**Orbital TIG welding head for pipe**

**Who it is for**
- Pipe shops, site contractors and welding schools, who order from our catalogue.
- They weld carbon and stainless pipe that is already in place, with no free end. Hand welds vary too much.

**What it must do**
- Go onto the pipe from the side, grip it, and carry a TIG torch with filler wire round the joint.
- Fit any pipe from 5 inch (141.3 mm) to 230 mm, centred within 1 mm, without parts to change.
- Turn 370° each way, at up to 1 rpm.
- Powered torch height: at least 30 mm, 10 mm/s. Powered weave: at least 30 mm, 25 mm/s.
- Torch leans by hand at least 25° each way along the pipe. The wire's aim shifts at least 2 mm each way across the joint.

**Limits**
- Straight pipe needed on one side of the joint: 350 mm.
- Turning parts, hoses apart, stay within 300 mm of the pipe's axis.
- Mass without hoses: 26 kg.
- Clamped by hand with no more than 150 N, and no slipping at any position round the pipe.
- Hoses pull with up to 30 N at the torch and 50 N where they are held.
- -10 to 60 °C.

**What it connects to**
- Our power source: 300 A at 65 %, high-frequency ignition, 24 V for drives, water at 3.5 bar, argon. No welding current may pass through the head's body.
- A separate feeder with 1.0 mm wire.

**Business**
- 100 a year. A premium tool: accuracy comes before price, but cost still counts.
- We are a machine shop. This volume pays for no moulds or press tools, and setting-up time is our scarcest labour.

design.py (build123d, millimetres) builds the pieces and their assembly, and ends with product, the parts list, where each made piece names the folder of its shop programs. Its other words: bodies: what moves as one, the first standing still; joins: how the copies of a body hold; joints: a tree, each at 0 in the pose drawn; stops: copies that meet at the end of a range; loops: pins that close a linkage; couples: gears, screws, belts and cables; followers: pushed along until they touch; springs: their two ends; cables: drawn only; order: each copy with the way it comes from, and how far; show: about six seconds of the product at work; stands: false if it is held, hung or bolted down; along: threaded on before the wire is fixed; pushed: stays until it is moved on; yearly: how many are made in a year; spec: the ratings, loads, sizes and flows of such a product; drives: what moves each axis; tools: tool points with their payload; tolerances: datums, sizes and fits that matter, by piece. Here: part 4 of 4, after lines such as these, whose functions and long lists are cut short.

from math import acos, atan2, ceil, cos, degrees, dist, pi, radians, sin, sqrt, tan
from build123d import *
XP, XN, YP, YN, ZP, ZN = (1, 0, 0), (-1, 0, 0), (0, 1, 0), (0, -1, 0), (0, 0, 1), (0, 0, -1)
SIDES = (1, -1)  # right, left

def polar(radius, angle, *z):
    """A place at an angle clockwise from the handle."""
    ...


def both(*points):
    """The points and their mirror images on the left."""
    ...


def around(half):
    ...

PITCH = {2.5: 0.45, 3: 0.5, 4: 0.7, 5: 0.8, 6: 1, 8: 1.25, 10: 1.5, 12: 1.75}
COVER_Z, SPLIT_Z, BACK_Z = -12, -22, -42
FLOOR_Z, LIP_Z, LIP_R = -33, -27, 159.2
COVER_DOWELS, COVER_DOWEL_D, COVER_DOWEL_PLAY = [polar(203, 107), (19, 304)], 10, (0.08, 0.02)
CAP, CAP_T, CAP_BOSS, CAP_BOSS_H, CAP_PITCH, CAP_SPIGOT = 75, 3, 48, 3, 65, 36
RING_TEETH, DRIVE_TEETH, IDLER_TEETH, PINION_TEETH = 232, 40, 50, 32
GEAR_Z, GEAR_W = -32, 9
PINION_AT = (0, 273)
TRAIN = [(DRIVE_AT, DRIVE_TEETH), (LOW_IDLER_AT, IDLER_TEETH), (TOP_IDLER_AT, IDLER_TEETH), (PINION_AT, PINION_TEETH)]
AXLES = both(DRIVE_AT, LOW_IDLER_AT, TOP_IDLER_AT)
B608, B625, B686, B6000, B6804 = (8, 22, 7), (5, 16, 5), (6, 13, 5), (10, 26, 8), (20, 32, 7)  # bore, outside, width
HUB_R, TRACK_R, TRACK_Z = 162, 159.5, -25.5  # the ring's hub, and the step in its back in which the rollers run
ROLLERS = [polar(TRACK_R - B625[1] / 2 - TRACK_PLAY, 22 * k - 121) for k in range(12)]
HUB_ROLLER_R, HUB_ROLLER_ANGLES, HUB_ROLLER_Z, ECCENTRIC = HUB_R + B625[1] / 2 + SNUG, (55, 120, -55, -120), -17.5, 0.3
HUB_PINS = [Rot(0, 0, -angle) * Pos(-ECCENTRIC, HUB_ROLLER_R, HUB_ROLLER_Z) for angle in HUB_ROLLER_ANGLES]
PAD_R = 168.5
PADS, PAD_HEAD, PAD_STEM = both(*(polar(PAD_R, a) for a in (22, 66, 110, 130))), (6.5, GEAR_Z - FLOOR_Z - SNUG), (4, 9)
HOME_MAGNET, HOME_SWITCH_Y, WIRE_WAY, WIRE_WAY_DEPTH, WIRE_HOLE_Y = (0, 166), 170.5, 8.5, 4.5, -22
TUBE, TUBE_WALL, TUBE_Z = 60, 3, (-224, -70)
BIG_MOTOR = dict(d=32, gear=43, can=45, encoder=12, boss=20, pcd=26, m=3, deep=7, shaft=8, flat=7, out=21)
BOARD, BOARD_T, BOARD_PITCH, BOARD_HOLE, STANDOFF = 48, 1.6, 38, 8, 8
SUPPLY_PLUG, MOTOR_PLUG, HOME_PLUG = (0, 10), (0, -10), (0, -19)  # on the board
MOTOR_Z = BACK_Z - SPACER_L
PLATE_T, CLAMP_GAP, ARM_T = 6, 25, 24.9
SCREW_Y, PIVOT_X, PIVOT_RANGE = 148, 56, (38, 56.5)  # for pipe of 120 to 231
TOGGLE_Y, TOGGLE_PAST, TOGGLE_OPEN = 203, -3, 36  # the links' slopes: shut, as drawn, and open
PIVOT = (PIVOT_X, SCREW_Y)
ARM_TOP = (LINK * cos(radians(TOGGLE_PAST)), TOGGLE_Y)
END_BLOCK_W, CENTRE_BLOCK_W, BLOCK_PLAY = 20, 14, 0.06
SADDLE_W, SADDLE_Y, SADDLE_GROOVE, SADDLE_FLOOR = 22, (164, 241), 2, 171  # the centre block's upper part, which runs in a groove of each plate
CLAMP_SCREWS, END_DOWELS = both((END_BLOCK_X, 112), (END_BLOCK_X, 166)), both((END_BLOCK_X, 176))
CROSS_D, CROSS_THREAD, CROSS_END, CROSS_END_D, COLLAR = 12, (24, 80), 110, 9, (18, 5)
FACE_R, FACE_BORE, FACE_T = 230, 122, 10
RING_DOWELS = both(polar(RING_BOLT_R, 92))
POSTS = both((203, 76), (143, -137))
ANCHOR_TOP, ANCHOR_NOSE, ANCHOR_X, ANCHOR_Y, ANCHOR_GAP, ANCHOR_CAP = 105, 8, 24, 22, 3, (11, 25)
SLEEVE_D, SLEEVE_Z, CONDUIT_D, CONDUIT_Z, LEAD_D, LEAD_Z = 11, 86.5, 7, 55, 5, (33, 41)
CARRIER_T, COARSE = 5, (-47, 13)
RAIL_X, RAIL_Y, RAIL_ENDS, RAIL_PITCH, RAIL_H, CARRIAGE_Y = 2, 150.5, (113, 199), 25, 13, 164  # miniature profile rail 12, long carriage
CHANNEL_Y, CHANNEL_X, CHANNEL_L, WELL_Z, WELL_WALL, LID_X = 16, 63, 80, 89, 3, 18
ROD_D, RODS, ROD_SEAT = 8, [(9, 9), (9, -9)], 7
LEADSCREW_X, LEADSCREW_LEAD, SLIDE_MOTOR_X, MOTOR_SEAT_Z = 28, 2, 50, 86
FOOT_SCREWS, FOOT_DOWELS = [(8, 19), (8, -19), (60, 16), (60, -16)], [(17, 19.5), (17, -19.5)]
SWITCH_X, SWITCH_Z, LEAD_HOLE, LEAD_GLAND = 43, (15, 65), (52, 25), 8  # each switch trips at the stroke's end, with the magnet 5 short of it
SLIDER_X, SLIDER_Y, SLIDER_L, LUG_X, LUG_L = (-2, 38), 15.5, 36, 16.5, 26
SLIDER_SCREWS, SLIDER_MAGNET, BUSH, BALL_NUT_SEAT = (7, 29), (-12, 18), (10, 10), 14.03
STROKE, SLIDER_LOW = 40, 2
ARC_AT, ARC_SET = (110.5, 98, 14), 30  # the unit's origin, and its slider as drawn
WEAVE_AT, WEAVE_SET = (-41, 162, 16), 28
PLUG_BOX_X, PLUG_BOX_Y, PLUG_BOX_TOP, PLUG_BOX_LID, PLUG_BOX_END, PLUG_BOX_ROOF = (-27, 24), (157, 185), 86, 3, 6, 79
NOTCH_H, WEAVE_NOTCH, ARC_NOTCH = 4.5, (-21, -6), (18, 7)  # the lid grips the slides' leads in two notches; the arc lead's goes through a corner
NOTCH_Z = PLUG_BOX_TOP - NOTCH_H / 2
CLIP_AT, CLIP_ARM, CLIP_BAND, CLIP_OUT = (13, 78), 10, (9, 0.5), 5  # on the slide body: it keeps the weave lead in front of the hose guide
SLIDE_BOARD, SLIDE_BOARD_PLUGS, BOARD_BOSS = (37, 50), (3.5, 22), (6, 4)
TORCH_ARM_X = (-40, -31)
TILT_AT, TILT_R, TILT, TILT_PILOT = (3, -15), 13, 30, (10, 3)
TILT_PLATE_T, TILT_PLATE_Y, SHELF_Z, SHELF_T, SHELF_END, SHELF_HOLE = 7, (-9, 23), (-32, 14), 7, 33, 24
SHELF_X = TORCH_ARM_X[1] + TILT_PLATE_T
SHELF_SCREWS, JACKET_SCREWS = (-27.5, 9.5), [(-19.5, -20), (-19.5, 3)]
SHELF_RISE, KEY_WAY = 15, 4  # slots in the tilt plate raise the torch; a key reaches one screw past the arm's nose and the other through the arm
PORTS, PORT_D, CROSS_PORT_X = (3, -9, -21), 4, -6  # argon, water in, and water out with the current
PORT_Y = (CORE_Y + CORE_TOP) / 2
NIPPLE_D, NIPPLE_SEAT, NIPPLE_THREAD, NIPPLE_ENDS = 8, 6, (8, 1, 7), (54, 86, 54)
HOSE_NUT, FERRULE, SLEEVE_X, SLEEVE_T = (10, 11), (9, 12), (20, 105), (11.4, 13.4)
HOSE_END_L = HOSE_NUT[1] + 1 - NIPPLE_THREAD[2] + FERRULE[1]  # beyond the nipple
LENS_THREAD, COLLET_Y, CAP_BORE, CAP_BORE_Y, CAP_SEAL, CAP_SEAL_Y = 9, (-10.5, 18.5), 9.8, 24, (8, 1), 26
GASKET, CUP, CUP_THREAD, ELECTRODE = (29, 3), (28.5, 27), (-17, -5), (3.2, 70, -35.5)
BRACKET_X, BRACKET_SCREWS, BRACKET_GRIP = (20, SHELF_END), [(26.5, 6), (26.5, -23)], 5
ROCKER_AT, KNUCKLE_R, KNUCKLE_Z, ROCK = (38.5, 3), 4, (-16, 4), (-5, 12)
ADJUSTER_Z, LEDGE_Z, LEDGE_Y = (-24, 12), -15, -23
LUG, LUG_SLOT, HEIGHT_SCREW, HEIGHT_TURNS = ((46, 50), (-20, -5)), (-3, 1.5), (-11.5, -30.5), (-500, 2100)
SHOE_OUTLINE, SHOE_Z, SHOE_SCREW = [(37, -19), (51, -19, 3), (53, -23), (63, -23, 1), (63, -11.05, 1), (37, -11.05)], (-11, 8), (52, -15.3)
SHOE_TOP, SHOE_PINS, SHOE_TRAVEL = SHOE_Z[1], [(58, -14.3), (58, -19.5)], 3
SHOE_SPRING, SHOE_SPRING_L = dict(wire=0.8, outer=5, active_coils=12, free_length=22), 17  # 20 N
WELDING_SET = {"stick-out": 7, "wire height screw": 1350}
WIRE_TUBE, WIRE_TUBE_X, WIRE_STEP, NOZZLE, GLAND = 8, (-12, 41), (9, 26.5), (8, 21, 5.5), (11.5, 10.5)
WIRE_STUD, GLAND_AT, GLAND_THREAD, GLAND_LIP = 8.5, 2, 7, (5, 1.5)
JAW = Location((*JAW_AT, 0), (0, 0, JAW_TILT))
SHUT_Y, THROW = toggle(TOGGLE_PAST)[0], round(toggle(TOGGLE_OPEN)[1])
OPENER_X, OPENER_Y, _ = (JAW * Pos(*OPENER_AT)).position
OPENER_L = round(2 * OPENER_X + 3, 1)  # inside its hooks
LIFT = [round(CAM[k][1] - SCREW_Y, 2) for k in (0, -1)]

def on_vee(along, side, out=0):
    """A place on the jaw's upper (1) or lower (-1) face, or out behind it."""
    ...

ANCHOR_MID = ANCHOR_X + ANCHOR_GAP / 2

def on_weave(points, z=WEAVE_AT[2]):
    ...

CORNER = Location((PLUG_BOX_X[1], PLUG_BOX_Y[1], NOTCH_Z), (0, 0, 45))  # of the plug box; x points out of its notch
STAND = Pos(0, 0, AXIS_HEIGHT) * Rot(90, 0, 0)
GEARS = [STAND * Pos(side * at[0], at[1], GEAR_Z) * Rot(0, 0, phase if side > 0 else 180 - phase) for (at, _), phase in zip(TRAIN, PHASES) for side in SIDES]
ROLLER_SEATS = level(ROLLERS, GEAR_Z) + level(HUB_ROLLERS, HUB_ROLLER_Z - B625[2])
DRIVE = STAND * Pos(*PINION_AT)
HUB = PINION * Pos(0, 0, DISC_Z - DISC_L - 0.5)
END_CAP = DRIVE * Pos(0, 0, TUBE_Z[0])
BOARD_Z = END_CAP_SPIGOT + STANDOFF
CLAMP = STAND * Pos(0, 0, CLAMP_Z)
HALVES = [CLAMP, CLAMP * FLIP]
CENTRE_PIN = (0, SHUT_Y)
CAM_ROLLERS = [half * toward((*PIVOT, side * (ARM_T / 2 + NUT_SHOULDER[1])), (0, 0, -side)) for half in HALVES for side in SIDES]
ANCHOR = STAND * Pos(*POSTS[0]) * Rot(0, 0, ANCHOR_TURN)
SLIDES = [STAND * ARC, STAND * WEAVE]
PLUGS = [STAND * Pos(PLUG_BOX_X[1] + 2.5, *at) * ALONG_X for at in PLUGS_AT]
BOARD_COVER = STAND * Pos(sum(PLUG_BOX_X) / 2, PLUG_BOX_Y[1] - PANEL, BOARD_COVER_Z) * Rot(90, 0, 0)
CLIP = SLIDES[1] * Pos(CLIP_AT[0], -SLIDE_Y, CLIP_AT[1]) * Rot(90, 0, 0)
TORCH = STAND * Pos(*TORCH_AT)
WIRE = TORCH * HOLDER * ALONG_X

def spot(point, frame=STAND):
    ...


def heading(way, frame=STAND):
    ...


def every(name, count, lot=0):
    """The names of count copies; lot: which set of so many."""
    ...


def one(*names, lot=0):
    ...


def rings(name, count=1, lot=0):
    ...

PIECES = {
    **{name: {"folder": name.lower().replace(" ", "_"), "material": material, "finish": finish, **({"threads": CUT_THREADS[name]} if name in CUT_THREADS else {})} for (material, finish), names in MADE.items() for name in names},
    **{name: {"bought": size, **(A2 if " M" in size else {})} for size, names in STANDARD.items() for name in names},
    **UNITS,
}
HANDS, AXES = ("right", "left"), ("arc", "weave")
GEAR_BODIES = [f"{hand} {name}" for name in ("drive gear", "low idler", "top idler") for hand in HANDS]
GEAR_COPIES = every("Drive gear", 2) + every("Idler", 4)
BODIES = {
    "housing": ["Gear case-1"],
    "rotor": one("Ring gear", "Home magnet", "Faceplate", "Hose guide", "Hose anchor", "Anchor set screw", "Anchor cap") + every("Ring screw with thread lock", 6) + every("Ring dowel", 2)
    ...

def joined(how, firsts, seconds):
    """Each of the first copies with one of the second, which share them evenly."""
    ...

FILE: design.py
JOINS = [
    *joined("press", every("Thrust pad", 8), ["Gear case-1"]),
    *joined("press", every("Roller inner ring", 4, 3), every("Hub roller pin", 4)),
    *joined("press", every("Roller pin", 12) + every("Idler axle", 6) + every("Cover dowel", 2) + every("Clamp dowel", 2) + one("Rear bearing outer ring"), ["Gear case-1"]),
    *joined("press", every("Idler bearing outer ring", 6), GEAR_COPIES),
    *joined("press", one("Rear bearing inner ring", "Front bearing inner ring"), ["Pinion-1"]),
    ["Front bearing outer ring-1", "Bearing cap-1", "press"],
    *joined("glue", every("Cam roller inner ring", 4), one("Pivot nut right", "Pivot nut left")),  # retaining compound
    *joined("press", every("End dowel", 2), every("End block", 2)),
    *joined("press", every("Spindle pin", 2), ["Cross screw-1"]),
    *joined("press", every("Knob pin", 2), every("Spindle", 2)),
    *(join for name, count in (("Arm pin", 2), ("Hook pin", 2), ("Jaw dowel", 4)) for join in joined("press", every(name, count), every("Clamp arm", 2))),
    *joined("glue", every("Jaw lining", 2), every("Jaw", 2)),
    ["Centre pin-1", "Clamp lever-1", "press"],
    ["Home magnet-1", "Ring gear-1", "glue"],
    *joined("press", every("Ring dowel", 2), ["Ring gear-1"]),
    *joined("press", every("Key pin", 2) + every("Lock dowel", 4), ["Faceplate-1"]),
    *joined("press", every("Foot dowel", 4), one("Arc slide foot", "Bridge")),
    *joined("press", every("Bush", 8), every("Slider", 2)),
    *joined("press", every("Buffer", 8), every("Guide rod", 2) * 2 + every("Guide rod", 2, 1) * 2),  # stretched over the rods by hand
    *joined("glue", every("Slider magnet", 2), every("Slider", 2)),
    *joined("press", every("Screw bearing outer ring", 4), every("Slide body", 2)),
    *joined("press", every("Screw bearing inner ring", 4), every("Ball screw", 2)),  # a push fit, which the bearing nut clamps
    *joined("press", every("Foot bearing inner ring", 2), every("Ball screw", 2)),  # a push fit on the screw's ground end
    *joined("solder", every("Hose nipple", 2) + one("Long hose nipple", "Core plug"), ["Torch core-1"]),  # silver-brazed by torch, with the threaded ends kept cool
    ["Hose collar-1", "Torch insulator-1", "glue"],
    ["Hose sleeve-1", "Hose collar-1", "press"],
    *joined("press", one("Rocker pin", "Shoe stop") + every("Shoe pin", 2), ["Adjuster arm-1"]),
    ["Wire tube-1", "Wire holder-1", "clamp"],
]


def joint(name, kind, on, moves, at, axis=ZP, frame=STAND, **rest):
    return {"name": name, "type": kind, "on": on, "moves": moves, "at": spot(at, frame), "axis": heading(axis, frame), **rest}


TURNS = 370
NUT_RANGE, MM_A_DEGREE = [x - PIVOT_X for x in PIVOT_RANGE], PITCH[CROSS_D] / 360
JOINTS = [
    joint("rotation", "hinge", "housing", "rotor", (0, 0, GEAR_Z), range=[-TURNS, TURNS]),
    joint("coarse setting", "slide", "rotor", "carrier", (0, RAIL_Y, 0), YP, range=list(COARSE), holds_by=["Lock block-1", "Carrier-1"]),
    *(joint(name, "slide", on, moves, (*RODS[0], z), frame=slide, range=[SLIDER_LOW - z, SLIDER_LOW + STROKE - z]) for name, on, moves, slide, z in zip(AXES, ("carrier", "bridge"), ("bridge", "torch arm"), SLIDES, (ARC_SET, WEAVE_SET))),
    joint("tilt", "hinge", "torch arm", "tilt plate", (TORCH_ARM_X[1], *TILT_AT), XP, TORCH, range=[-TILT, TILT], holds_by=["Torch arm-1", "Tilt plate-1"]),
    joint("torch height", "slide", "tilt plate", "torch", (SHELF_X, SHELF_T / 2, SHELF_SCREWS[0]), YP, TORCH, range=[0, SHELF_RISE], holds_by=["Tilt plate-1", "Torch shelf-1"]),
    joint("stick-out", "slide", "torch", "electrode", (0, COLLET_Y[0], 0), YN, TORCH, range=[0, ELECTRODE[1] + ELECTRODE[2] - CUP_THREAD[0]], holds_by=["Collet-1", "Electrode-1"], comes_out=True),  # the back cap shuts the collet; the electrode is drawn right out for grinding
    joint("wire height screw", "screw", "torch", "adjuster screw", (BRACKET_X[1], *HEIGHT_SCREW), XP, TORCH, pitch=PITCH[4], range=list(HEIGHT_TURNS)),
    joint("wire height", "hinge", "torch", "adjuster arm", (*ROCKER_AT, 0), ZP, TORCH, range=list(ROCK)),
    joint("wire side screw", "screw", "adjuster arm", "shoe screw", (*SHOE_SCREW, LEDGE_Z), ZP, TORCH, pitch=PITCH[3], range=list(around(360 * SHOE_TRAVEL / PITCH[3]))),
    joint("wire side", "slide", "adjuster arm", "wire guide", (*SHOE_PINS[0], SHOE_Z[0]), ZP, TORCH, range=list(around(SHOE_TRAVEL))),
    joint("pinion", "hinge", "housing", "pinion", (*PINION_AT, GEAR_Z)),
    *(joint(body, "hinge", "housing", body, (0, 0, GEAR_W / 2), frame=place) for body, place in zip(GEAR_BODIES, GEARS)),
    *(joint(f"roller {k + 1}", "hinge", "housing", f"roller {k + 1}", at) for k, at in enumerate(ROLLER_SEATS)),  # the ring turns them by friction while it passes: no couple
    *(joint(f"{name} {part}", "hinge", on, f"{name} {part}", (x, 0, MOTOR_SEAT_Z), frame=slide) for name, on, slide in zip(AXES, ("carrier", "bridge"), SLIDES) for part, x in (("screw", LEADSCREW_X), ("motor", SLIDE_MOTOR_X))),
    joint("centring", "slide", "housing", "centre block", (0, SADDLE_Y[0], 0), YP, CLAMP, range=LIFT),
    joint("clamp knob", "hinge", "centre block", "clamp screw", (0, SCREW_Y, 0), XN, CLAMP, range=[round(x / MM_A_DEGREE) for x in NUT_RANGE], after={"lever": THROW / 2}),
    *(joint(f"{hand} nut", "slide", "centre block", f"{hand} nut", (*PIVOT, 0), XP, half, range=NUT_RANGE) for hand, half in zip(HANDS, HALVES)),
    *(joint(f"{hand} arm", "hinge", f"{hand} nut", f"{hand} arm", (*PIVOT, 0), ZP, half) for hand, half in zip(HANDS, HALVES)),
    *(joint(f"cam roller {k + 1}", "hinge", f"{HANDS[k // 2]} nut", f"cam roller {k + 1}", (0, 0, B686[2] / 2), frame=place) for k, place in enumerate(CAM_ROLLERS)),  # the slots turn them by friction: no couple
    joint("lever", "hinge", "left arm", "lever", (-ARM_TOP[0], TOGGLE_Y, 0), frame=CLAMP, range=[0, THROW], holds_by="hand"),  # the spring holds it open; shut, the pipe's pressure keeps it on its stop past centre
    joint("link", "hinge", "lever", "link", (*CENTRE_PIN, 0), frame=CLAMP),
]


def mesh(follows, drive, ratio, *between, **rest):
    return {"follows": follows, "drive": drive, "ratio": ratio, "between": list(between), **rest}


CHAIN = [("rotation", "Ring gear-1", RING_TEETH), *((GEAR_BODIES[k], GEAR_COPIES[k], TRAIN[k // 2][1]) for k in (0, 2, 4)), ("pinion", "Pinion-1", PINION_TEETH), *((GEAR_BODIES[k], GEAR_COPIES[k], TRAIN[k // 2][1]) for k in (5, 3, 1))]
COUPLES = [  # both drive gears mesh with the ring, and one carries on while its gap passes the other; the left one's mesh has no couple
    *(mesh(body, before, -count / teeth, copy, other) for (before, other, count), (body, copy, teeth) in zip(CHAIN, CHAIN[1:])),
    *(mesh(f"{name} screw", name, -360 / LEADSCREW_LEAD, *one("Ball screw", "Ball nut", lot=n), unit=True) for n, name in enumerate(AXES)),
    *(mesh(f"{name} motor", f"{name} screw", -1, f"Slide gear-{n + 3}", f"Slide gear-{n + 1}") for n, name in enumerate(AXES)),
    mesh("right nut", "clamp knob", MM_A_DEGREE, "Pivot nut right-1", "Cross screw-1"),
    mesh("left nut", "clamp knob", MM_A_DEGREE, "Pivot nut left-1", "Cross screw-1", left=True),
]


def put(copies, way=None, travel=60, frame=STAND):
    return {"put": [copies] if isinstance(copies, str) else copies, **({"from": heading(way, frame), "travel": travel} if way else {})}


def group(name, *steps):
    return {"group": name, "steps": list(steps)}


def slide_steps(n):
    """A slide unit on the bench, before its foot."""
    name, frame = AXES[n], SLIDES[n]
    here = lambda copies, way, travel=40: put(copies, way, travel, frame)
    return [
        group(f"{name} slider", put(one("Slider", lot=n)), here(every("Bush", 2, 2 * n), ZN), here(every("Bush", 2, 2 * n + 1), ZP), here(one("Slider magnet", lot=n), XP),
              group(f"{name} ball screw", put(one("Ball screw", lot=n)), here(one("Ball nut", lot=n), ZP, 80)), here(f"@{name} ball screw", ZP, 60), here(every("Ball nut screw", 4, n), ZP)),
        put(one("Slide body", lot=n)),
        here(every("Limit switch", 2, n), XN, 60), here(every("Switch screw", 2, n) + one(("Lead gland", "Lead bush")[n]), YN),
        here(one(f"{name.title()} motor", f"{name.title()} motor shaft"), ZN, 120), here(every("Slide motor screw", 4, n), ZP),
        here(rings("Screw bearing", 1, 2 * n), ZP), here(one("Bearing spacer", lot=n), ZN, 100), here(rings("Screw bearing", 1, 2 * n + 1), ZN, 100),
        here(f"@{name} slider", ZN, 120), here(one("Bearing nut with thread lock", lot=n), ZP),
        here(one("Slide gear", lot=n), ZP), here(one("Gear screw with thread lock", lot=n), YP), here(one("Slide gear", lot=n + 2), ZP), here(one("Gear screw with thread lock", lot=n + 2), XP),
        here(one("Access screw", lot=n), XP), here(rings("Foot bearing", 1, n), ZN),
    ]


def slide_closed(n, foot, end):
    here = lambda copies, way, travel=40: put(copies, way, travel, SLIDES[n])
    return [
        group(f"{AXES[n]} foot", put(foot), here(every("Foot dowel", 2, n), ZP)),
        here(f"@{AXES[n]} foot", ZN), here(every("Foot screw", 4, n), ZN), here(every("Buffer", 4, n), XN, 20), here(every("Guide rod", 2, n), ZP, 120),
        here(end, ZP), here(every("End screw", 4, n), ZP), here(one("Slide lid", lot=n), ZP), here(one("Lid screw", lot=2 * n), YP), here(one("Lid screw", lot=2 * n + 1), YN),
    ]


ORDER = [
    put("Gear case-1"), put(every("Thrust pad", 8), ZP), put("Home switch-1", ZP), put("Home switch screw-1", ZN),
    put(rings("Roller", 12), ZP), put(every("Roller pin", 12), ZP),
    group("ring", put("Ring gear-1"), put("Home magnet-1", ZN), put(every("Ring dowel", 2), ZP)), put("@ring", ZP),
    *(step for k, (body, copy) in enumerate(zip(GEAR_BODIES, GEAR_COPIES)) for step in (group(body, put(copy), put(rings("Idler bearing", 1, k), ZP)), put(f"@{body}", ZP))),
    put(every("Idler axle", 6), ZP),
    group("pinion", put("Pinion-1"), put(rings("Rear bearing"), ZN), put(rings("Front bearing"), ZP)), put("@pinion", ZP),
    put(every("Cover dowel", 2), ZP),
    group("cover", put("Case cover-1"),
          *(step for n in range(len(HUB_PINS)) for step in (group(f"hub roller {n + 1}", put(one("Hub roller pin", lot=n)), put(rings("Roller", 1, len(ROLLERS) + n), ZN)), put(f"@hub roller {n + 1}", ZN))),
          put(every("Hub roller nut", 4), ZP)),
    put("@cover", ZP), put(every("Cover screw", 8), ZP), put(every("Thrust screw with thread lock", 8), ZP),
    put("Bearing cap-1", ZP), put(every("Cap screw", 4), ZP), put("Handle-1", YP), put(every("Handle screw", 2), YP),

    group("toggle", put("Clamp lever-1"), put("Centre pin-1", ZP), put("Toggle link-1", ZP)),
    group("caliper", put("Cross screw-1"), put("Centre block-1", ZP),
          *(step for n, (hand, half) in enumerate(zip(HANDS, HALVES)) for step in (
              group(f"{hand} arm", put(one("Clamp arm", lot=n)), put([f"Pivot nut {hand}-1"] + one("Hook pin", lot=n), ZP), put(rings("Cam roller", 1, 2 * n), ZP, 20, half), put(rings("Cam roller", 1, 2 * n + 1), ZN, 20, half),
                    put(every("Jaw dowel", 2, n), XP, 40, half * JAW), group(f"{hand} jaw", put(one("Jaw", lot=n)), put(one("Jaw lining", lot=n), (*on_vee(0, -1, -1), 0), 20, half * JAW)), put(f"@{hand} jaw", XN, 40, half * JAW), put(every("Jaw screw", 2, n), XP, 40, half * JAW)),
              put(f"@{hand} arm", XP, 100, half), put(one("Spindle", lot=n), XP, 40, half), put(one("Spindle pin", lot=n), ZP))),
          put("Opening spring-1", XP, 120), put("@toggle", YP), put(every("Arm pin", 2), ZP),
          *(step for n, (hand, half) in enumerate(zip(HANDS, HALVES)) for step in (group(f"{hand} end", put(one("End block", lot=n)), put(one("End dowel", lot=n), ZP)), put(f"@{hand} end", XP, 100, half)))),
    put(every("Clamp dowel", 2), ZN), put("Clamp plate-1", ZN), put("@caliper", ZN, 100), put("Clamp plate-2", ZN, 100), put(every("Clamp screw", 4), ZN),
    put("Clamp knob-1", XP), put("Clamp knob-2", XN), put(every("Knob pin", 2), ZN),

    group("motor", put(one("Rotation motor", "Rotation motor shaft")), put("Motor hub-1", ZP), put("Hub screw with thread lock-1", XP, 20, HUB), put("Motor spacer-1", ZP), put(every("Motor screw", 4), ZP), put("Coupling disc-1", ZP)),
    put("@motor", ZN), put(every("Spacer screw", 4), ZN), put("Motor tube-1", ZN, 160), put(every("Tube screw", 2), XP), put(every("Tube screw", 2, 2), XN),
    group("end cap", put("End cap-1"), put("Rotation socket-1", ZP), put("Socket nut-1", ZN), put(every("Standoff", 4), ZP), put("Filter board-1", ZP), put(every("Board screw", 4), ZP)),
    put("@end cap", ZN), put(every("Tube screw", 2, 1), XP), put(every("Tube screw", 2, 3), XN),

    group("faceplate", put("Faceplate-1"), put(every("Key pin", 2) + every("Lock dowel", 4), ZP), put("Hose guide-1", ZP), put(every("Guide screw", 2), ZN)),
    put("@faceplate", ZP), put(every("Ring screw with thread lock", 6), ZP),
    *(step for n in range(len(POSTS)) for step in (group(f"post {n + 1}", put(one("Post", lot=n)), put(one("Post nut", lot=n), ZN, 30)), put(f"@post {n + 1}", ZP))),
    put("Hose anchor-1", ZP, 170), put("Anchor set screw-1", XP, 40, ANCHOR), put("Anchor cap-1", XP, 40, ANCHOR), put(every("Anchor screw", 4), XP, 40, ANCHOR),
    put(every("Post disc", 4), ZP), put(every("Dome nut", 4), ZP),

    group("arc slide", *slide_steps(0), *slide_closed(0, "Arc slide foot-1", "Arc slide heel-1")),
    group("slides", *slide_steps(1), *slide_closed(1, "Bridge-1", "End plate-1"),
          put("Torch arm-1", XP), put(every("Arm screw", 2), XP), put("Plug box-1", ZP, 160), put(every("Box screw", 2), ZN), put("@arc slide", ZP), put(every("Bridge screw", 2), ZN)),
    group("carrier", put("Carrier-1"), put("Tab screw with thread lock-1", ZP), put("Rail-1", ZP), put(every("Rail screw", 3), ZP), put("Carriage-1", YP), put(every("Carriage shim", 4), ZP),
          put("@slides", ZP), put(every("Carriage screw", 4), ZP, 80), put(every("Toe screw", 2), ZP, 80), put(every("Heel screw", 2), ZN),
          put(one("Weave socket", "Arc socket"), XP, 30), group("slide board", put("Board cover-1"), put("Slide board-1", YN), put(every("Slide board screw", 3), YN)), put("@slide board", YP), put(every("Board cover screw", 2), YP),
          put("Plug box lid-1", ZP), put(every("Box lid screw", 2), ZP), put("Lead clip-1", YP), put("Clip screw-1", YP), put(one("Weave plug", "Arc plug"), XP, 15)),
    put("@carrier", ZP, 180), put(every("Lock block", 2), ZP), put(every("Lock knob", 2), ZP),

    group("core", put("Torch core-1"), put("Core plug-1", ZN), put(every("Hose nipple", 2) + one("Long hose nipple"), XP)),
    group("wire tube", put("Wire holder-1"), put("Pinch screw-1", ZP), put("Wire tube-1", ZP, 40, WIRE), put("Wire nozzle-1", ZN, 20, WIRE), put("Gland nut-1", ZP, 20, WIRE)),
    group("torch", put("Torch shelf-1"), put("Tilt plate-1", XN), put(every("Shelf screw", 2), XN), put("Torch insulator-1", YP), put("@core", YP), put("Torch jacket-1", YP), put(every("Jacket screw", 2), YN),
          put(every("Hose end", 2) + one("Welding cable end"), XP), put("Hose sleeve-1", XP, 80), put("Hose collar-1", XP),
          put("Adjuster bracket-1", YN), put(every("Bracket screw", 2), YN), put("Cup gasket-1", YN), put("Gas lens-1", YN), put("Gas cup-1", YN), put("Collet-1", YP), put("Electrode-1", YP, 80),
          group("back cap", put("Back cap-1"), put("Cap seal-1", YN)), put("@back cap", YP),
          group("adjuster", put("Adjuster arm-1"), put(every("Shoe pin", 2) + one("Shoe stop"), ZN), put("Shoe spring-1", ZP), put("Adjuster shoe-1", ZP), put("Shoe screw-1", ZP)),
          put("Height spring-1", XP), put("@adjuster", XP), put("Rocker pin-1", ZP), put("Adjuster screw-1", XP), put("@wire tube", ZP), put("Holder screw-1", ZP)),
    put("@torch", XP, 10), put(every("Tilt washer", 2), XN), put(every("Tilt screw", 2), XN),
]


def cable(d, finish, *points):
    """Through points (body, place in the head). A place that has no direction after it runs along the line between its neighbours."""
    places = [Vector(p[:3]) for _, p in points]
    ways = [after - before for before, after in zip(places[:1] + places, places[1:] + places[-1:])]
    return {"d": d, "finish": finish, "through": [[body, spot(p[:3]), heading(p[3:] or tuple(way))] for (body, p), way in zip(points, ways)]}


def bent(radius, *corners):
    """Places with their directions, along a run whose corners are bent to this radius."""
    edges = FilletPolyline(*corners, radius=radius).edges()
    counts = [ceil(1.25 * edge.length / radius) if edge.geom_type == GeomType.CIRCLE else 1 for edge in edges]
    stations = [(edge, k / count) for edge, count in zip(edges, counts) for k in range(count) if edge.length > 1] + [(edges[-1], 1)]
    return [(*(edge @ at), *(edge % at)) for edge, at in stations]


def bowed(*handles):
    """The same along a free bow."""
    bow = Bezier(*handles)
    return [(*(bow @ (k / 10)), *(bow % (k / 10))) for k in range(11)]


def in_head(frame, *points):
    return [tuple((STAND.inverse() * frame * Pos(*p)).position) for p in points]


def into_anchor(z, before, end=-ANCHOR_Y - 2):
    return in_head(ANCHOR, (ANCHOR_MID, ANCHOR_Y + before, z), (ANCHOR_MID, end, z))


def on(body, *points):
    return [(body, p) for p in points]


LEAD_BEND, CORE_D, CORE_BEND = 3 * LEAD_D, 1.5, 4.5  # stripped cores lie side by side as a flat band


def out_of_gland(by):
    return (LEAD_HOLE[0], -by, LEAD_HOLE[1])


def on_board(x, y, over):
    return in_head(BOARD_COVER, (x, y, BOARD_BOSS[1] + BOARD_T + over))[0]


def to_board(y, *corners):
    """Cores in the plug box, which end in a plug of the slide board."""
    return cable(CORE_D, "black rubber", *on("bridge", *bent(CORE_BEND, *corners, on_board(0, y, 14.5), on_board(0, y, 8))))


def service_loop(r, start, end):
    """A turn round the rotation motor, which lets the filter board be plugged in outside the tube."""
    return in_head(END_CAP, *(polar(r, 225 + 30 * k, start + (end - start) * k / 9) for k in range(10)))


ENCODER_AT, CLIP_Y = out_of_gland(10), PLUG_BOX_Y[1] + CLIP_OUT
ARC_END, WEAVE_END = in_head(STAND * CORNER, (2 - ARC_NOTCH[0], 0, 0))[0], (-9, 177, NOTCH_Z)  # of the leads' jackets
# The arc lead has 115 free between gland and notch, which are about 90 apart at most: its loop rolls along with the stroke
ARC_LEAD = bent(LEAD_BEND + 2, *in_head(SLIDES[0], ENCODER_AT, out_of_gland(55)), (58, 160, 82), *in_head(STAND * CORNER, (50, 0, 0)), ARC_END)
WEAVE_LEAD = bent(LEAD_BEND, *in_head(SLIDES[1], ENCODER_AT, out_of_gland(48)), *in_head(CLIP, (21, -CLIP_ARM, CLIP_OUT)), (-22, CLIP_Y, NOTCH_Z), WEAVE_END)
LEAD_LOOP_Y = 224  # round the arc slide's end, with slack when the carrier is right out and the bridge right in
PLUG_LEADS = [bent(LEAD_BEND, *in_head(plug, (0, 0, 40), (0, 0, 55.5)), (82, LEAD_LOOP_Y, z - 24), (160, LEAD_LOOP_Y, z - 24), (182, 148, z + 15), *into_anchor(z, 19)) for plug, z in zip(PLUGS, LEAD_Z)]
MOTOR_END = MOTOR_Z - BIG_MOTOR["gear"] - BIG_MOTOR["can"] - BIG_MOTOR["encoder"] - TUBE_Z[0]
GLAND_END, BOOT = WIRE_TUBE_X[1] + GLAND_AT + GLAND[1], (10, 19)  # the conduit's boot
# Hoses and conduit sag toward the faceplate, which leaves them slack with every axis and setting at its end
HOSES = [(in_head(TORCH, (x + HOSE_END_L, PORT_Y, z)),
          bowed(*in_head(TORCH, (SLEEVE_X[1] + 1, PORT_Y, z), (SLEEVE_X[1] + 48, PORT_Y, z)), (136 - 3 * k, 164 - 14 * k, 110 + 39 * k), (221 - 6 * k, 197 + 7 * k, 65 + 2 * k),
                *into_anchor(SLEEVE_Z + k * SLEEVE_D, 27, ANCHOR_Y + 4)),
          into_anchor(SLEEVE_Z + k * SLEEVE_D, 0)) for k, x, z in zip((1, 0, -1), NIPPLE_ENDS, PORTS)]
CONDUIT = bowed(*in_head(WIRE, *((0, 0, GLAND_END + BOOT[1] + z) for z in (0, 34))), (185, 116, 240), (182, 172, 53), *into_anchor(CONDUIT_Z, 60, ANCHOR_Y + 8))
CABLES = [
    # The argon hose and the two water hoses lie side by side in one flat sleeve, each drawn with its share of it
    *(cable(SLEEVE_D, "#e3d7b8 rubber", *on("torch", *start, *bow[:4]), *on("rotor", *bow[6:], *end)) for start, bow, end in HOSES),
    cable(BOOT[0], "black rubber", *on("wire guide", *in_head(WIRE, *((0, 0, GLAND_END + z) for z in (0, BOOT[1]))))),
    cable(CONDUIT_D, "black rubber", *on("wire guide", *CONDUIT[:4]), *on("rotor", *CONDUIT[5:], *into_anchor(CONDUIT_Z, 0))),
    # Short rubber sleeves spare conduit and leads where they enter the anchor
    *(cable(d + 3, f"{colour} rubber", *on("rotor", *into_anchor(z, 12, ANCHOR_Y + 3))) for d, z, colour in zip((CONDUIT_D, LEAD_D, LEAD_D), (CONDUIT_Z, *LEAD_Z), ("#8a1c1c", "black", "black"))),
    *(cable(LEAD_D, "black rubber", *on("bridge", *lead[:3]), *on("carrier", *lead[3:9]), *on("rotor", *lead[9:])) for lead in PLUG_LEADS),
    cable(LEAD_D, "black rubber", *on("carrier", *ARC_LEAD[:4]), *on("bridge", *ARC_LEAD[-5:])),
    cable(LEAD_D, "black rubber", *on("bridge", *WEAVE_LEAD)),
    to_board(SLIDE_BOARD_PLUGS[1], ARC_END, (1, 162, NOTCH_Z)),
    to_board(-SLIDE_BOARD_PLUGS[1], WEAVE_END, (-5, 166, NOTCH_Z - 1), on_board(-17.5, 24, 12), on_board(-17.5, -SLIDE_BOARD_PLUGS[1], 14.5)),
    # The sockets' cores are long enough to be plugged in with the board outside its box
    *(to_board(side * SLIDE_BOARD_PLUGS[0], *in_head(plug, (0, 0, -10), (0, -2, -42)), on_board(-14, side * SLIDE_BOARD_PLUGS[0], 14.5)) for plug, side in zip(PLUGS[::-1], SIDES)),
    *(cable(CORE_D, "black rubber", *on(body, *in_head(slide, (SWITCH_X + 3.5, -14, z), (SWITCH_X + 7, -13.5, (z + LEAD_HOLE[1]) / 2), ENCODER_AT))) for body, slide in zip(("carrier", "bridge"), SLIDES) for z in SWITCH_Z),
    # The rotation encoder's ribbon and the motor's two leads share one plug
    *(cable(CORE_D, f"{colour} rubber", *on("housing", *in_head(END_CAP, polar(14, 150, MOTOR_END + 7 + up), polar(17.5, 192, MOTOR_END + 8 + up)), *service_loop(18.5, MOTOR_END + 9 + up, MOTOR_END + 6 + 2 * k),
                                            *in_head(END_CAP, polar(15, 165 + 4 * k, MOTOR_END + 2 * k), (MOTOR_PLUG[0] - 2 * k, MOTOR_PLUG[1], BOARD_Z + 7))))
      for k, (colour, up) in enumerate((("grey", 0), ("black", 7), ("red", 9)))),
    cable(4, "black rubber", *on("housing", *in_head(END_CAP, (0, 0, 9), (0, 0, BOARD_Z + 3), (0, 4, BOARD_Z + 10), (*SUPPLY_PLUG, BOARD_Z + 7)))),
    cable(CORE_D, "black rubber", *on("housing", (0, HOME_SWITCH_Y + 8, -35), (0, 230, -35), *in_head(DRIVE, (0, WIRE_HOLE_Y - 4, -35.5), (0, WIRE_HOLE_Y, -41), (0, WIRE_HOLE_Y, MOTOR_Z)),
                                      *in_head(END_CAP, (0, WIRE_HOLE_Y, MOTOR_END + 35)), *service_loop(23, MOTOR_END + 20, MOTOR_END), *in_head(END_CAP, (*HOME_PLUG, BOARD_Z + 7)))),
]


def placed(points, z, d, zone, size=None):
    return [{"at": spot((*at[:2], z), Pos()), "d": d, "position": zone, **({"size": size} if size else {})} for at in points]


def in_line(place, z):
    """The seats in a slide's foot."""
    return placed(place(RODS), z, ROD_D, 0.02, "H7") + placed(place([(LEADSCREW_X, 0)]), z, B686[1], 0.02, "H7") + placed(place(FOOT_DOWELS), z, 3, 0.02, "H7")


def cover_dowels(z, play=(0, 0), size=None):
    far, near = COVER_DOWELS
    return placed([far], z, COVER_DOWEL_D + play[0], 0.05, size) + placed([near], z, COVER_DOWEL_D + play[1], 0.02, size)


def faces(band, *points):
    return [{"at": spot(at, Pos()), "place": band} for at in points]


CLOSE = {
    "Gear case": cover_dowels(SPLIT_Z - 5) + placed(ROLLERS, FLOOR_Z - 4, B625[0], 0.05) + placed(AXLES, FLOOR_Z - 4, B608[0], 0.05) + placed([PINION_AT], FLOOR_Z - 4, B6804[1], 0.02)
    + faces(0.03, polar(PAD_R, 90, FLOOR_Z)),
    "Case cover": cover_dowels(SPLIT_Z + 5, COVER_DOWEL_PLAY, "H7") + placed([PINION_AT], SPLIT_Z + 5, CAP_SPIGOT, 0.02, "H7"),
    "Bearing cap": placed([(0, 0)], -4, CAP_SPIGOT, 0.02, "h7") + placed([(0, 0)], -4, B6000[1], 0.02),
    "Slide body": placed(RODS, WELL_Z, ROD_D, 0.02, "H7") + placed([(LEADSCREW_X, 0)], CHANNEL_L + 4, B686[1], 0.02) + placed(FOOT_DOWELS, 3, 3, 0.03, "H7"),
    "Slider": placed(RODS, SLIDER_L / 2, BUSH[0], 0.02, "H7") + placed([(LEADSCREW_X, 0)], LUG_L / 2, BALL_NUT_SEAT, 0.02, "H7"),
    "Arc slide foot": in_line(list, -3),
    "Bridge": in_line(on_weave, WEAVE_AT[2] - 3),
    "Ring gear": placed(RING_DOWELS, -FACE_T - 5, 5, 0.04) + faces(0.03, *(polar(PAD_R, 90, z) for z in (GEAR_Z, GEAR_Z + GEAR_W)))
    + [{"at": [0, TRACK_R, GEAR_Z + 3], "size": "H7", "position": 0.05}, {"at": [0, HUB_R, HUB_ROLLER_Z], "size": "h7", "position": 0.05}],
    "Thrust pad": faces(0.02, (0, 0, PAD_HEAD[1])),
    "Faceplate": placed(RING_DOWELS, -FACE_T + 5, 5, 0.04),
    "Clamp plate": placed(END_DOWELS, PLATE_T / 2, 5, 0.04) + faces(0.02, *both(((SADDLE_W + BLOCK_PLAY) / 2, SHUT_Y, PLATE_T - 1))),
    "End block": faces(0.02, *((0, 12, z) for z in around(CLAMP_GAP / 2))),
    "Centre block": faces(0.015, *both((SADDLE_W / 2, SHUT_Y - SCREW_Y, CLAMP_GAP / 2))) + faces(0.02, *((0, -15, z) for z in around(ARM_T / 2))),
    "Cross screw": faces(0.03, *((COLLAR[0] / 2 - 1, 0, z) for z in around((CENTRE_BLOCK_W + BLOCK_PLAY) / 2))),
    "Clamp arm": faces(0.02, *((0, 70, z) for z in around(ARM_T / 2))),
}
TOLERANCES = {name: {"general": "ISO 2768-mK", "features": features} for name, features in CLOSE.items()}

product = {
    "name": "Open-arc orbital TIG pipe welding head",
    "yearly": 100,
    "pieces": PIECES,
    "bodies": BODIES,
    "joins": JOINS,
    "joints": JOINTS,
    "stops": [
        {"joint": "lever", "at": 0, "between": ["Centre pin-1", "Centre block-1"]},
        {"joint": "lever", "at": THROW, "between": ["Toggle link-1", "Clamp arm-1"]},
        *({"joint": "coarse setting", "at": at, "between": ["Carrier-1", pin]} for at, pin in zip(COARSE, ("Key pin-2", "Key pin-1"))),
        *({"joint": "tilt", "at": at, "between": ["Tilt screw-2", "Torch arm-1"]} for at in around(TILT)),
        *({"joint": "torch height", "at": at, "between": ["Shelf screw-1", "Tilt plate-1"]} for at in (0, SHELF_RISE)),
    ],
    "loops": [
        {"between": ["link", "right arm"], "at": spot((*ARM_TOP, 0), CLAMP), "axis": heading(ZP)},
        {"between": ["centre block", "lever"], "type": "slot", "at": spot((*CENTRE_PIN, 0), CLAMP), "axis": heading(ZP), "along": heading(YP)},
    ],
    "couples": COUPLES,
    "followers": [
        {"joint": "centring", "between": ["Cam roller outer ring-1", "Clamp plate-1"], "pushed": True},  # all four rollers are captive in the plates' slots
        {"joint": "wire height", "between": ["Adjuster arm-1", "Adjuster screw-1"], "toward": 1},
        {"joint": "wire side", "between": ["Adjuster shoe-1", "Shoe screw-1"], "toward": 1},
    ],
    "springs": [
        {"copy": "Opening spring-1", "from": ["right arm", spot((OPENER_L / 2, OPENER_Y, 0), CLAMP)], "to": ["left arm", spot((-OPENER_L / 2, OPENER_Y, 0), CLAMP)]},
        {"copy": "Height spring-1", "from": ["torch", spot((BRACKET_X[1], *HEIGHT_SCREW), TORCH)], "to": ["adjuster arm", spot((LUG[0][0], *HEIGHT_SCREW), TORCH)]},
        {"copy": "Shoe spring-1", "from": ["adjuster arm", spot((*SHOE_SCREW, LEDGE_Z), TORCH)], "to": ["wire guide", spot((*SHOE_SCREW, LEDGE_Z + SHOE_SPRING_L), TORCH)]},
    ],
    "drives": [
        {"joint": "rotation", "by": one("Rotation motor", "Rotation motor shaft"), "rated": 28, "peak": 40, "speed": 6},
        {"joint": "arc", "by": one("Arc motor", "Arc motor shaft"), "rated": 250, "peak": 400, "speed": 10, "brake": True},
        {"joint": "weave", "by": one("Weave motor", "Weave motor shaft"), "rated": 100, "peak": 160, "speed": 25},
    ],
    "tools": [{"on": "Electrode-1", "at": spot((0, ELECTRODE[2], 0), TORCH), "payload_kg": 1}],  # the drag of hoses and wire, an estimate

    # Electrics. The power source stands apart; its stop button cuts the arc and all three drives, and lets the gas run on.
    # 24 V, 2 A from its rotation bridge: GX16 pins 1 and 2, filter board, rotation motor (1 A rated, 1.6 A peak).
    # 24 V, 1 A from each of its two slide bridges: the black leads, GX16 plugs, slide board, arc motor and weave motor (0.4 A rated, 0.7 A peak).
    # 24 V, 0.1 A from its brake output: two more cores of the arc lead release the arc motor's brake, which holds whenever the drives are off.
    # 5 V, 0.2 A from its logic supply: three encoders (A, B) and five Hall switches, each to an input of its own axis.
    #   Rotation encoder and home switch: GX16 pins 3 to 7 through the filter board; pin 8 is the screen, which the board bonds to the motor's tube.
    #   Each slide's lead: motor 2, supply 2, encoder 2, one for both limit switches, and a screen, all through the slide board.
    #   The screens are earthed at the power source only, and kept off the plugs' shells. The frame sits on the work, so that board joins them to it
    #   by two capacitors of 4.7 nF, 1 kV: these pass the ignition's high frequency, and no welding current.
    # Welding current, 300 A at 65 %, electrode negative: the water-cooled cable in the return hose, by its union nut to the nipple and the core.
    # There are no fans. Switched off, the rotation's gear head holds the rotor.
    "cables": CABLES,
    "order": ORDER,
    "show": [
        {"move": {"lever": THROW, "arc": 12, **WELDING_SET}, "seconds": 0.8},
        {"move": {"lever": 0, "arc": -10}, "seconds": 0.8},
        *({"move": {"rotation": 60 * (k + 1), "weave": 6 * (-1) ** k}, "seconds": 0.7, "steady": True} for k in range(6)),
    ],
    "tolerances": TOLERANCES,
    "spec": {
        "grams": 21500,
        "volts": 24,
        "celsius": [-10, 60],  # from a cold site to the warmth of the pipe
        "loads": [
            {"joint": "lever", "newtons": 150},
            {"on": "Torch shelf-1", "newtons": 30, "way": heading(XP), "at": spot((0, 0, 0), TORCH)},
            {"on": "Post-2", "newtons": 50, "way": heading(YP), "at": spot((*POSTS[1], SLEEVE_Z))},
        ],
        "flows": [
            {"of": "water", "bar": 3.5, "in": spot((NIPPLE_ENDS[1] - 2, PORT_Y, PORTS[1]), TORCH), "out": spot((NIPPLE_ENDS[2] - 2, PORT_Y, PORTS[2]), TORCH), "bore": 3},
            {"of": "argon", "bar": 0.1, "in": spot((NIPPLE_ENDS[0] - 2, PORT_Y, PORTS[0]), TORCH), "out": spot((5, 1 - GASKET[1] - CUP[1], 0), TORCH), "bore": 0.5},
        ],
    },
    "stands": False,  # it hangs on the pipe by its clamp
}
